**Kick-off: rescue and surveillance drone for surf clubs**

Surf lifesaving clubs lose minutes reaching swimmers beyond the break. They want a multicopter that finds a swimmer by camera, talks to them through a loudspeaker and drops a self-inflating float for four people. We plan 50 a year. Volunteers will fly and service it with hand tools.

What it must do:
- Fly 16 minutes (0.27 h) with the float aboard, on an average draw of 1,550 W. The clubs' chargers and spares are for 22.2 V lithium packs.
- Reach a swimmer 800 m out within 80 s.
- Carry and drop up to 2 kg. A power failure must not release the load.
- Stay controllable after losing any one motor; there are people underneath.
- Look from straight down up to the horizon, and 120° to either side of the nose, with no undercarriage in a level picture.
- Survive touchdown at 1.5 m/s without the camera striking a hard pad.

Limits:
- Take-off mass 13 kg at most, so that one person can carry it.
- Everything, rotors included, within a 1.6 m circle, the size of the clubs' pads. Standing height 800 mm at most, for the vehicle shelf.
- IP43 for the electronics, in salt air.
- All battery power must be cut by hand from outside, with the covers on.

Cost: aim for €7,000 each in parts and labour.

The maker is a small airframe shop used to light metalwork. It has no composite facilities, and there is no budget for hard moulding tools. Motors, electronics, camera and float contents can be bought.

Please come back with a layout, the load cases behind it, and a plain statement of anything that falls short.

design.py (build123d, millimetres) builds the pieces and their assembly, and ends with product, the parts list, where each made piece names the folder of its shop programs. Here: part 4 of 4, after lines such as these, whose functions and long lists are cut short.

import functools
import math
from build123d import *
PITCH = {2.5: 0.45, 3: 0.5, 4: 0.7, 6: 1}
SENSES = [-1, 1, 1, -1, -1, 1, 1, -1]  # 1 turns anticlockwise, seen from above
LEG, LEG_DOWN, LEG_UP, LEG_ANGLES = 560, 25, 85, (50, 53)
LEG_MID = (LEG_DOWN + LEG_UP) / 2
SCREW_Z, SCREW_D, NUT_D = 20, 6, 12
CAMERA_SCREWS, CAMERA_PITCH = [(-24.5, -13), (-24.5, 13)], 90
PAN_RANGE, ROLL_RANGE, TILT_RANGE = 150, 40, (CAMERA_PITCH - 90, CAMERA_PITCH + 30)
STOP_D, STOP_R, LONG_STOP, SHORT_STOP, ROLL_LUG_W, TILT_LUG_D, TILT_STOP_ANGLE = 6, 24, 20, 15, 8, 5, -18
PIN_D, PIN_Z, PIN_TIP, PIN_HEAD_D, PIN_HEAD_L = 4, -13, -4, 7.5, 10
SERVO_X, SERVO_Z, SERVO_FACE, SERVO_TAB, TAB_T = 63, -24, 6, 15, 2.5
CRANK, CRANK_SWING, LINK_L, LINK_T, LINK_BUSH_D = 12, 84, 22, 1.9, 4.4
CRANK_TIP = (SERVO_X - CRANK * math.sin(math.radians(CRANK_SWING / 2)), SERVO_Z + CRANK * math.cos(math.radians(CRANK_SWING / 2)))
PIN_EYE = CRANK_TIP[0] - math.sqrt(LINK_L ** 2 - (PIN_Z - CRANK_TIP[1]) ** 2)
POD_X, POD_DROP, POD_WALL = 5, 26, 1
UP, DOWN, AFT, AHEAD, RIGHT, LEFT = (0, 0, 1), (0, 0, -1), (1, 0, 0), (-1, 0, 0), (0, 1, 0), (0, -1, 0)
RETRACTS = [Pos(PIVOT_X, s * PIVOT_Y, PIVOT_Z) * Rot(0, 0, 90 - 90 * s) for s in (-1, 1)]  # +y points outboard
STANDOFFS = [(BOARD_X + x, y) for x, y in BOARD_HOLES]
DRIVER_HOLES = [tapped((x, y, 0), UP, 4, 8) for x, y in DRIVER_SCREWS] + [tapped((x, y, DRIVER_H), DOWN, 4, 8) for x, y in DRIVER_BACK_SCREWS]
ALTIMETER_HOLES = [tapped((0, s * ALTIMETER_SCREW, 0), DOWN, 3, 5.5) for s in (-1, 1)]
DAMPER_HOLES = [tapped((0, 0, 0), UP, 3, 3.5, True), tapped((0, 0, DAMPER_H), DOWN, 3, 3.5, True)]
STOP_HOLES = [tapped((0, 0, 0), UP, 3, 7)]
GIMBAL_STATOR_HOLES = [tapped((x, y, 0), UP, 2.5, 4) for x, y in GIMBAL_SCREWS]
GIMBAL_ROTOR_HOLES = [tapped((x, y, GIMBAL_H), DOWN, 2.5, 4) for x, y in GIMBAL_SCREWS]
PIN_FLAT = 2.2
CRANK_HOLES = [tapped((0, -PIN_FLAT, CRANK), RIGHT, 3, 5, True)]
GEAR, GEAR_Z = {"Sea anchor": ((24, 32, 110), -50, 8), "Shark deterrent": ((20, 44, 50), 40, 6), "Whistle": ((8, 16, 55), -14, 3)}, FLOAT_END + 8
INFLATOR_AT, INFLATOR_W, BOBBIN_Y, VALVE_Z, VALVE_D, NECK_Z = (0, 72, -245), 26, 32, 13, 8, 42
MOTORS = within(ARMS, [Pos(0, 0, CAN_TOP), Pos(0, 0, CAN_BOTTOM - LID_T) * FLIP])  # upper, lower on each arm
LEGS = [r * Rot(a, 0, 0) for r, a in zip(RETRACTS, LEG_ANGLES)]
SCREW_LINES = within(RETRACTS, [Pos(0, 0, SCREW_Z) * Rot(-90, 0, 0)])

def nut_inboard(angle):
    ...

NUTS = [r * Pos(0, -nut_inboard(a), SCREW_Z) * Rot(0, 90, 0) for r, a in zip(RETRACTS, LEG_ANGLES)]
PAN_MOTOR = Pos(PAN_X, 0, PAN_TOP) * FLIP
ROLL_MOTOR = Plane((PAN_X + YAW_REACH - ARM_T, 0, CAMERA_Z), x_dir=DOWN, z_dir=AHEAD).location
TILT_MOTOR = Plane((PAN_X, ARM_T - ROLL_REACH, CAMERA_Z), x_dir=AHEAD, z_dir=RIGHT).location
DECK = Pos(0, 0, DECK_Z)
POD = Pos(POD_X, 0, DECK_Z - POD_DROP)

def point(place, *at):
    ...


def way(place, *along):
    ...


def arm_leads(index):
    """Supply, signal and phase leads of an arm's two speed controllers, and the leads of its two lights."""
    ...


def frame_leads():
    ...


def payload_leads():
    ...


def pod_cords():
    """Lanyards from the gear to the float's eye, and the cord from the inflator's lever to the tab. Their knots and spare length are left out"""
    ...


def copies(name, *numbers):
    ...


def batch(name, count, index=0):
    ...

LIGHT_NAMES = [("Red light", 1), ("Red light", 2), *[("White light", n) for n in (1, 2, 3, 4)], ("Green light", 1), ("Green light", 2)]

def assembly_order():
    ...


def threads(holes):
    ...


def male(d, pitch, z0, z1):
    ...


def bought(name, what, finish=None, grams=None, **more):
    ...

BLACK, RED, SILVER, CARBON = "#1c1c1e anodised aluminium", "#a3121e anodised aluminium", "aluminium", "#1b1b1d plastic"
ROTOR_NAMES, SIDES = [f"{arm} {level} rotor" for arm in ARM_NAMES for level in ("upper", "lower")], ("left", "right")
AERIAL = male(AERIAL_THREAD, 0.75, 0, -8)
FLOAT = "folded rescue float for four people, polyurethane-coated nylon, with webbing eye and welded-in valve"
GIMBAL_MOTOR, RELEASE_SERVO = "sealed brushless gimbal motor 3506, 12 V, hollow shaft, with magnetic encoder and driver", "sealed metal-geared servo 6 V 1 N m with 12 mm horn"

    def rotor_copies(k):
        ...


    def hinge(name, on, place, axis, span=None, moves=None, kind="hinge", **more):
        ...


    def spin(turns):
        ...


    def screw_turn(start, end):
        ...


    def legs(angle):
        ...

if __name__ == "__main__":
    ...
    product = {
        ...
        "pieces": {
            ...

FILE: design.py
            **bought("Leg buffer", "polyurethane spring 16 x 6.5 x 12, 95 Shore A", "#a3121e rubber", 2.5, material="TPU"),
            **bought("Can plug", "rubber blanking plug with bead for a hole of 14 mm", "black rubber", 3.5, material="rubber EPDM"),
            **bought("Can pin", "slotted spring pin ISO 8752 4 x 35, stainless", "stainless steel", 2),
            **bought("Battery fuse", "sleeved flat fuse 150 A 32 V", "red plastic", 12),
            **bought("Skid cap", "rubber ball end cap for 1/2 inch tube", "#c81e22 rubber", 7, material="rubber EPDM"),
            **bought("Battery", "lithium polymer battery 6S 22.2 V 12 Ah 15 C with protection and thermistor", "#2b86cf plastic", 1600),
            **{k: v for name in ("Battery strap", "Upper strap") for k, v in bought(name, "hook and loop strap 20 mm", "black fabric", 7, material="fabric", flexible=True).items()},
            **bought("Battery socket", "QS9 keyed board socket, 180 A", "black plastic", 20), **bought("Battery plug", "QS9 keyed anti-spark plug, 180 A", "black plastic", 22),
            **bought("Key socket", "AS150 board socket, 150 A", "red plastic", 12), **bought("Power key", "AS150 anti-spark loop key, 150 A", "red plastic", 16),
            **bought("Rotor socket", "XT60 board socket, 60 A", "yellow plastic", 3.5), **bought("Rotor plug", "XT60 plug, 60 A", "yellow plastic", 3.5),
            **bought("Speed controller", "brushless speed controller 6S 40 A with current telemetry and aluminium heat plate, coated", "black plastic", 26),
            **bought("Flight controller", "sealed flight controller 5 V 2.5 W with two supply inputs, gyroscopes, accelerometers and barometer", "dark grey plastic", 40),
            **bought("Satellite receiver", "sealed GNSS receiver 5 V 0.5 W", "black plastic", 28),
            **bought("Compass", "three-axis magnetometer module 5 V 0.05 W", "black plastic", 4),
            **bought("Control receiver", "2.4 GHz control receiver 5 V 0.5 W", "black plastic", 12),
            **bought("Telemetry radio", "sealed 915 MHz telemetry radio 5 V 2 W", "black plastic", 15),
            **bought("Receiver aerial", "2.4 GHz stub aerial on a bulkhead jack", "black plastic", 5, threads=AERIAL),
            **bought("Telemetry aerial", "915 MHz whip aerial on a bulkhead jack", "black plastic", 12, threads=AERIAL),
            **bought("Video aerial", "video link aerial on a bulkhead jack", "black plastic", 32, threads=AERIAL),
            **bought("Nose aerial", "diversity whip aerial on a bulkhead jack", "black plastic", 7, threads=AERIAL),
            **bought("Horn driver", "neodymium horn driver 8 ohm 30 W", "black plastic", 200, threads=threads(DRIVER_HOLES)),
            **bought("Amplifier", "potted class D amplifier with siren and line input, 22.2 V 30 W", "aluminium", 60),
            **bought("Gimbal controller", "sealed three-axis gimbal controller 12 V 2 W", "black plastic", 25),
            **bought("Video transmitter", "sealed video link with voice uplink, 12 V 5 W", "black plastic", 50),
            **bought("Altimeter", "sealed laser altimeter 5 V 0.6 W", "#2c2c30 plastic", 22, threads=threads(ALTIMETER_HOLES)),
            **bought("Damper", "hollow silicone ball mount 14 x 10, 1.5 N/mm, M3 female at both ends", "black rubber", 1.5, threads=threads(DAMPER_HOLES)),
            **{k: v for name, length in (("Long stop", LONG_STOP), ("Short stop", SHORT_STOP))
               for k, v in bought(name, f"round aluminium standoff 6 x {length}, tapped M3", BLACK, 1.2, threads=threads(STOP_HOLES)).items()},
            **bought("Gimbal stator", GIMBAL_MOTOR, BLACK, 36, threads=threads(GIMBAL_STATOR_HOLES)),
            **bought("Gimbal rotor", GIMBAL_MOTOR, "#3b3d42 paint", 28, threads=threads(GIMBAL_ROTOR_HOLES)),
            **bought("Camera module", "zoom camera module with inertial sensor, 12 V 3 W", "black plastic", 85),
            **bought("Release servo", RELEASE_SERVO, "black plastic", 52), **bought("Servo crank", RELEASE_SERVO, SILVER, 6, threads=threads(CRANK_HOLES)),
            **bought("Float", FLOAT, "yellow fabric", 380, material="fabric"), **bought("Float valve", FLOAT, "brass", 10, threads=male(VALVE_D, 1, INFLATOR_W, INFLATOR_W + 6)),
            **bought("Valve nut", "sealing nut M8 x 1 for an inflator's valve", "brass", 3, threads=[{"male": False, "d": VALVE_D, "pitch": 1, "from": [0, 0, 0], "to": [0, 0, 5]}]),
            **bought("Hook tape", "sew-on hook tape 12 mm", "#dfe016 fabric", 3, material="fabric"), **bought("Pod flap", "sew-on loop tape 24 mm", "#dfe016 fabric", 6, material="fabric"),
            **bought("Inflator", "water-triggered inflator with soluble bobbin and hand lever", "grey plastic", 75,
                     threads=[{"male": False, "d": 12.7, "pitch": 1.27, "from": [0, 0, NECK_Z], "to": [0, 0, NECK_Z - 10]}]),
            **bought("Gas cartridge", "carbon dioxide cartridge 33 g, 1/2-20 UNF", "zinc steel", 140, threads=male(12.7, 1.27, 0, -9)),
            **bought("Sea anchor", "packed sea anchor with line", "orange fabric", 45, material="fabric"),
            **bought("Shark deterrent", "sealed magnetic shark deterrent", "black plastic", 70),

            **bought("Whistle", "safety whistle", "orange plastic", 6),
            **bought("Pod loop", "webbing loop 8 mm", "black fabric", 2, material="fabric"),
            **bought("Pod tab", "pull toggle for an inflator's cord", "black plastic", 3),
        },
        "bodies": {
            "frame": ["Lower plate-1"],
            **{name: rotor_copies(k) for k, name in enumerate(ROTOR_NAMES)},
            **{f"{side} leg": [f"{name}-{k + 1}" for name in ("Leg socket", "Leg strut", "Skid tee", "Skid", "Leg bolt", "Tee bolt")]
               + [c for name in ("Leg nut", "Skid bolt", "Skid nut", "Skid cap") for c in batch(name, 2, k)] for k, side in enumerate(SIDES)},
            **{f"{side} nut": copies("Barrel nut", k + 1) for k, side in enumerate(SIDES)},
            **{f"{side} screw": [f"{name}-{k + 1}" for name in ("Lead screw", "Screw clip", "Drive coupling", "Grub screw", "Gearmotor shaft")] for k, side in enumerate(SIDES)},
            "pan": ["Gimbal rotor-1", "Yaw arm-1", "Gimbal stator-2", "Long stop-2", "Stop screw-2", *copies("Gimbal bush", 2, 3), *batch("Gimbal rotor screw", 3, 0), *batch("Gimbal stator screw", 3, 1)],
            "roll": ["Gimbal rotor-2", "Roll arm-1", "Gimbal stator-3", "Short stop-1", "Stop screw-3", *copies("Gimbal bush", 4, 5), *batch("Gimbal rotor screw", 3, 1), *batch("Gimbal stator screw", 3, 2)],
            "tilt": ["Gimbal rotor-3", "Camera motor half-1", "Camera cover half-1", "Camera module-1", "Lens ring-1", *batch("Gimbal rotor screw", 3, 2), *batch("Camera screw", 2)],
            "release": ["Servo crank-1", "Link bush-2", "Link screw-2"], "link": ["Release link-1"], "pin": ["Release pin-1", "Link bush-1", "Link screw-1"],
            "pod": [*batch("Pod cover", 2), *[f"{name}-1" for name in ("Hook tape", "Pod flap", "Float", "Float valve", "Valve nut", "Inflator", "Gas cartridge", *GEAR, "Pod loop", "Pod tab")]],
        },
        # All fixed threads get medium thread locker, the retracts' screws, nuts and pivots marine grease.
        # Clamp bolts are drawn to 0.4 N m, so that they squeeze the arm and do not crush it.
        "joins": [
            *[[f"{a}-{k}", f"Motor can-{k}", how] for k in range(1, 5) for a, how in (("Arm tube", "glue"), ("Can pin", "press"), ("Can plug", "press"))],
            *[[f"{name}-{i}", f"Motor can-{k // 2 + 1}", "glue"] for k, (name, i) in enumerate(LIGHT_NAMES)],
            *[[f"Clamp {half}-{k + 1}", f"Arm tube-{k // 2 + 1}", "clamp"] for half in ("saddle", "cap") for k in range(8)],
            *[[f"Root sleeve-{k}", f"Arm tube-{k}", "glue"] for k in range(1, 5)],
            # The dowel is a light fit, shut in between the lower plate and the arm's hole; it keeps the arm from turning
            *[[f"Root pin-{k}", f"Clamp saddle-{2 * k}", "press"] for k in range(1, 5)],
            *[[f"{a}-{k}", f"{b}-{k}", how] for k in (1, 2) for a, b, how in (("Leg strut", "Leg socket", "glue"), ("Leg strut", "Skid tee", "glue"), ("Skid", "Skid tee", "glue"))],
            *[[f"{name}-{k}", f"Retract housing-{k}", how] for k in (1, 2) for name, how in (("Thrust bush", "press"), ("Leg buffer", "glue"))],
            *[[bush, "Release fork-1", "press"] for bush in batch("Pin bush", 3)],
            *[[standoff, "Lower plate-1", "press"] for standoff in batch("Board standoff", len(STANDOFFS))],
            *[[f"Skid cap-{k + 1}", f"Skid-{k // 2 + 1}", "press"] for k in range(4)],
            *[[socket, "Power board-1", "solder"] for socket in [*batch("Battery socket", 2), "Key socket-1", *batch("Rotor socket", 8)]],
            # Plugs are held by their sprung contacts and pulled by hand
            *[[f"{name} plug-{k + 1}", f"{name} socket-{k + 1}", "press"] for name, count in (("Battery", 2), ("Rotor", 8)) for k in range(count)], ["Power key-1", "Key socket-1", "press"],
            *[[f"Battery fuse-{k}", f"Battery-{k}", "glue"] for k in (1, 2)],  # soldered to the pack's plus tab and shrunk in with it
            *[[strap, c, "tie"] for name, held in (("Battery strap", ("Battery-1", "Battery tray-1")), ("Upper strap", ("Battery-2", "Upper plate-1"))) for strap in batch(name, 2) for c in held],
            # Light units stick on foam or thermal tape, lens ring and camera module on dots of silicone; all peel off for service
            *[[unit, "Lower plate-1", "glue"] for unit in batch("Speed controller", 8)],
            ["Battery pad-1", "Battery tray-1", "glue"], ["Battery pad-2", "Upper plate-1", "glue"],
            *[[f"{a}-1", f"{b}-1", "glue"] for a, b in (("Controller pad", "Upper plate"), ("Flight controller", "Controller pad"), ("Satellite receiver", "Receiver shelf"),
                                                        ("Control receiver", "Lower plate"), ("Compass", "Lower plate"), ("Telemetry radio", "Equipment box"), ("Status lamp", "Tail panel"),
                                                        ("Amplifier", "Equipment box"), ("Gimbal controller", "Box floor"), ("Video transmitter", "Box floor"),
                                                        ("Lens ring", "Camera motor half"), ("Camera module", "Camera motor half"))],
            # Each grommet also has a lip behind the wall
            *[[f"Lead bush-{k + 1}", f"{'Can lid' if k % 2 else 'Motor can'}-{k // 2 + 1}", "press"] for k in range(8)],
            *[[f"Gimbal bush-{k + 1}", f"{name}-1", "press"] for k, name in enumerate(("Nose shelf", "Yaw arm", "Yaw arm", "Roll arm", "Roll arm"))],
            *[[f"Loom grommet-{k + 1}", f"{name}-1", "press"] for k, name in enumerate(("Lower plate", "Upper plate", "Payload deck", "Equipment box"))],
            *[[f"Wire grommet-{k + 1}", f"{name}-1", "press"] for k, name in enumerate(3 * ["Lower plate"] + ["Payload deck"] + 2 * ["Equipment box"])],
            # The cover's halves are sewn together along the foot only, which is their hinge; flanks and top are shut by the flap on the hook tape
            ["Pod cover-1", "Pod cover-2", "sew"], ["Hook tape-1", "Pod cover-1", "sew"], ["Pod flap-1", "Pod cover-2", "sew"], ["Pod loop-1", "Pod flap-1", "sew"],
        ],
        "joints": [
            *[hinge(name, "frame", m, (0, 0, s)) for name, m, s in zip(ROTOR_NAMES, MOTORS, SENSES)],
            *[j for side, r, nut, line, a in zip(SIDES, RETRACTS, NUTS, SCREW_LINES, LEG_ANGLES) for j in (
                hinge(f"{side} leg", "frame", r, way(r, *AFT), (LEG_DOWN - a, LEG_UP - a), lifted=True),
                hinge(f"{side} nut", "frame", nut, way(line, *DOWN), [round(nut_inboard(end) - nut_inboard(a), 2) for end in (LEG_DOWN, LEG_UP)], kind="slide", lifted=True),
                hinge(f"{side} screw", "frame", line, way(line), [screw_turn(a, end) for end in (LEG_DOWN, LEG_UP)], lifted=True))],
            hinge("pan", "frame", PAN_MOTOR, UP, (-PAN_RANGE, PAN_RANGE)),
            hinge("roll", "pan", ROLL_MOTOR, AFT, (-ROLL_RANGE, ROLL_RANGE)),
            hinge("tilt", "roll", TILT_MOTOR, RIGHT, TILT_RANGE),
            hinge("release", "frame", DECK * Pos(SERVO_X, 0, SERVO_Z), RIGHT, (0, CRANK_SWING)),
            hinge("link", "release", DECK * Pos(CRANK_TIP[0], -PIN_FLAT - 1, CRANK_TIP[1]), RIGHT),
            hinge("pin", "frame", DECK * Pos(PIN_EYE, 0, PIN_Z), AFT, (0, 2 * (SERVO_X - CRANK_TIP[0])), kind="slide"),
            hinge("pod", "frame", POD, DOWN, (0, 100), kind="slide", comes_out=True, lifted=True, after={"release": CRANK_SWING}, holds_by=["Pod loop-1", "Release pin-1"]),
        ],
        "stops": [{"joint": joint, "at": end, "between": between} for joint, ends, between in (
            ("pan", (-PAN_RANGE, PAN_RANGE), ["Yaw arm-1", "Long stop-1"]), ("roll", (-ROLL_RANGE, ROLL_RANGE), ["Roll arm-1", "Long stop-2"]),
            ("tilt", TILT_RANGE, ["Camera motor half-1", "Short stop-1"])) for end in ends],
        "loops": [
            {"between": ["link", "pin"], "at": point(DECK, PIN_EYE, -PIN_FLAT - 1, PIN_Z), "axis": RIGHT},
            *[{"between": [f"{side} leg", f"{side} nut"], "type": "slot", "at": point(nut, 0, 0, 0), "axis": way(nut), "along": way(leg * Rot(-LEG_MID, 0, 0))}
              for side, nut, leg in zip(SIDES, NUTS, LEGS)],
        ],
        "couples": [{"follows": f"{side} nut", "drive": f"{side} screw", "ratio": PITCH[SCREW_D] / 360, "between": [f"Barrel nut-{k + 1}", f"Lead screw-{k + 1}"]}
                    for k, side in enumerate(SIDES)],
        "drives": [
            # 380 rpm/V gives 0.025 N m an ampere: 18 A lasting, 36 A peak, and 6,500 rpm under load.
            *[{"joint": name, "by": [f"Stator-{k + 1}", f"Motor bell-{k + 1}"], "rated": 0.45, "peak": 0.9, "speed": 39000} for k, name in enumerate(ROTOR_NAMES)],
            # The leg's weight, 40 N at the nut, asks 0.06 N m with the friction of thread and clip; the leg swings in 10 seconds.
            *[{"joint": f"{side} screw", "by": [f"Retract gearmotor-{k + 1}", f"Gearmotor shaft-{k + 1}"], "rated": 0.14, "peak": 0.28, "speed": 840} for k, side in enumerate(SIDES)],
            *[{"joint": name, "by": [f"Gimbal stator-{k + 1}", f"Gimbal rotor-{k + 1}"], "rated": 0.05, "peak": 0.1, "speed": 90} for k, name in enumerate(("pan", "roll", "tilt"))],
            {"joint": "release", "by": ["Release servo-1", "Servo crank-1"], "rated": 0.5, "peak": 1, "speed": 300},
        ],
        "tools": [{"on": "Release fork-1", "at": point(DECK, POD_X, 0, PIN_Z), "payload_kg": 2}],
        "carries": [{"on": ["Release pin-1"], "newtons": 20}],
        # 22.2 V from two 12 Ah packs in parallel: 70 A in hover, 288 A with all eight motors at their peak. Each pack gives its 144 A through a 150 A fuse,
        #   8 AWG leads and a 180 A plug to the power board's planes. The lower plug and the power key, which lies in the upper pack's plus,
        #   are pulled from outside and leave the aircraft dead.
        # Each 40 A speed controller has an XT60 plug on 14 AWG, and a signal plug that takes its command straight from the flight controller and gives back its current.
        #   It feeds its motor by three 14 AWG phase leads inside the arm; their bullet plugs in the motor can are left out
        # 22.2 V, 3 A fuse: amplifier. Its siren has a line of its own from the flight controller, and the pilot's voice comes by the audio lead from the video link.
        # Four regulators, each behind its own fuse:
        #   5 V, 3 A for the flight controller and its satellite receiver alone.
        #   5 V, 3 A: the flight controller's second input and, each behind a resettable fuse, control receiver, compass, status lamp,
        #     the legs' encoders, telemetry radio and altimeter. Radio, altimeter and gimbal each have their own serial line.
        #   12 V, 3 A: lights, both retract gearmotors (by the board's bridges), gimbal controller, video link, and
        #     through the hollow shafts the three gimbal motors with their encoders and the camera.
        #   6 V, 3 A: release servo.
        # The arming switch is a push button that the flight controller reads and latches on the ground; in flight only the pilot's motor cut stops the rotors.
        # Leads of 3 mm and more to units are sheathed, with all their cores; of the others only supply and return are drawn.
        #   The small plugs at the units and the sleeves that fill the grommets are left out
        "cables": [*[c for a in range(4) for c in arm_leads(a)], *frame_leads(), *payload_leads(), *pod_cords()],
        "order": assembly_order(),
        "show": [
            {"move": {**spin(4), **legs(LEG_DOWN), "tilt": CAMERA_PITCH}, "seconds": 1.2, "steady": True},
            {"move": {**spin(10), **legs(LEG_UP), "pan": 80, "tilt": 45}, "seconds": 1.8, "steady": True},
            {"move": {**spin(14), "pan": -80, "roll": 20, "tilt": 25}, "seconds": 1.2, "steady": True},
            {"move": {**spin(17), "pan": 0, "roll": 0, "tilt": 0, "release": CRANK_SWING}, "seconds": 0.9, "steady": True},
            {"move": {**spin(20), "pod": 50}, "seconds": 0.9, "steady": True},
        ],
        # IP43: plates, beams, walls and grommets shut the bay of board and speed controllers, and the canopy roofs the upper pack.
        "spec": {"grams": 10000, "volts": 22.2, "watts": 1550, "run_hours": 0.27, "ip": 43},
    }
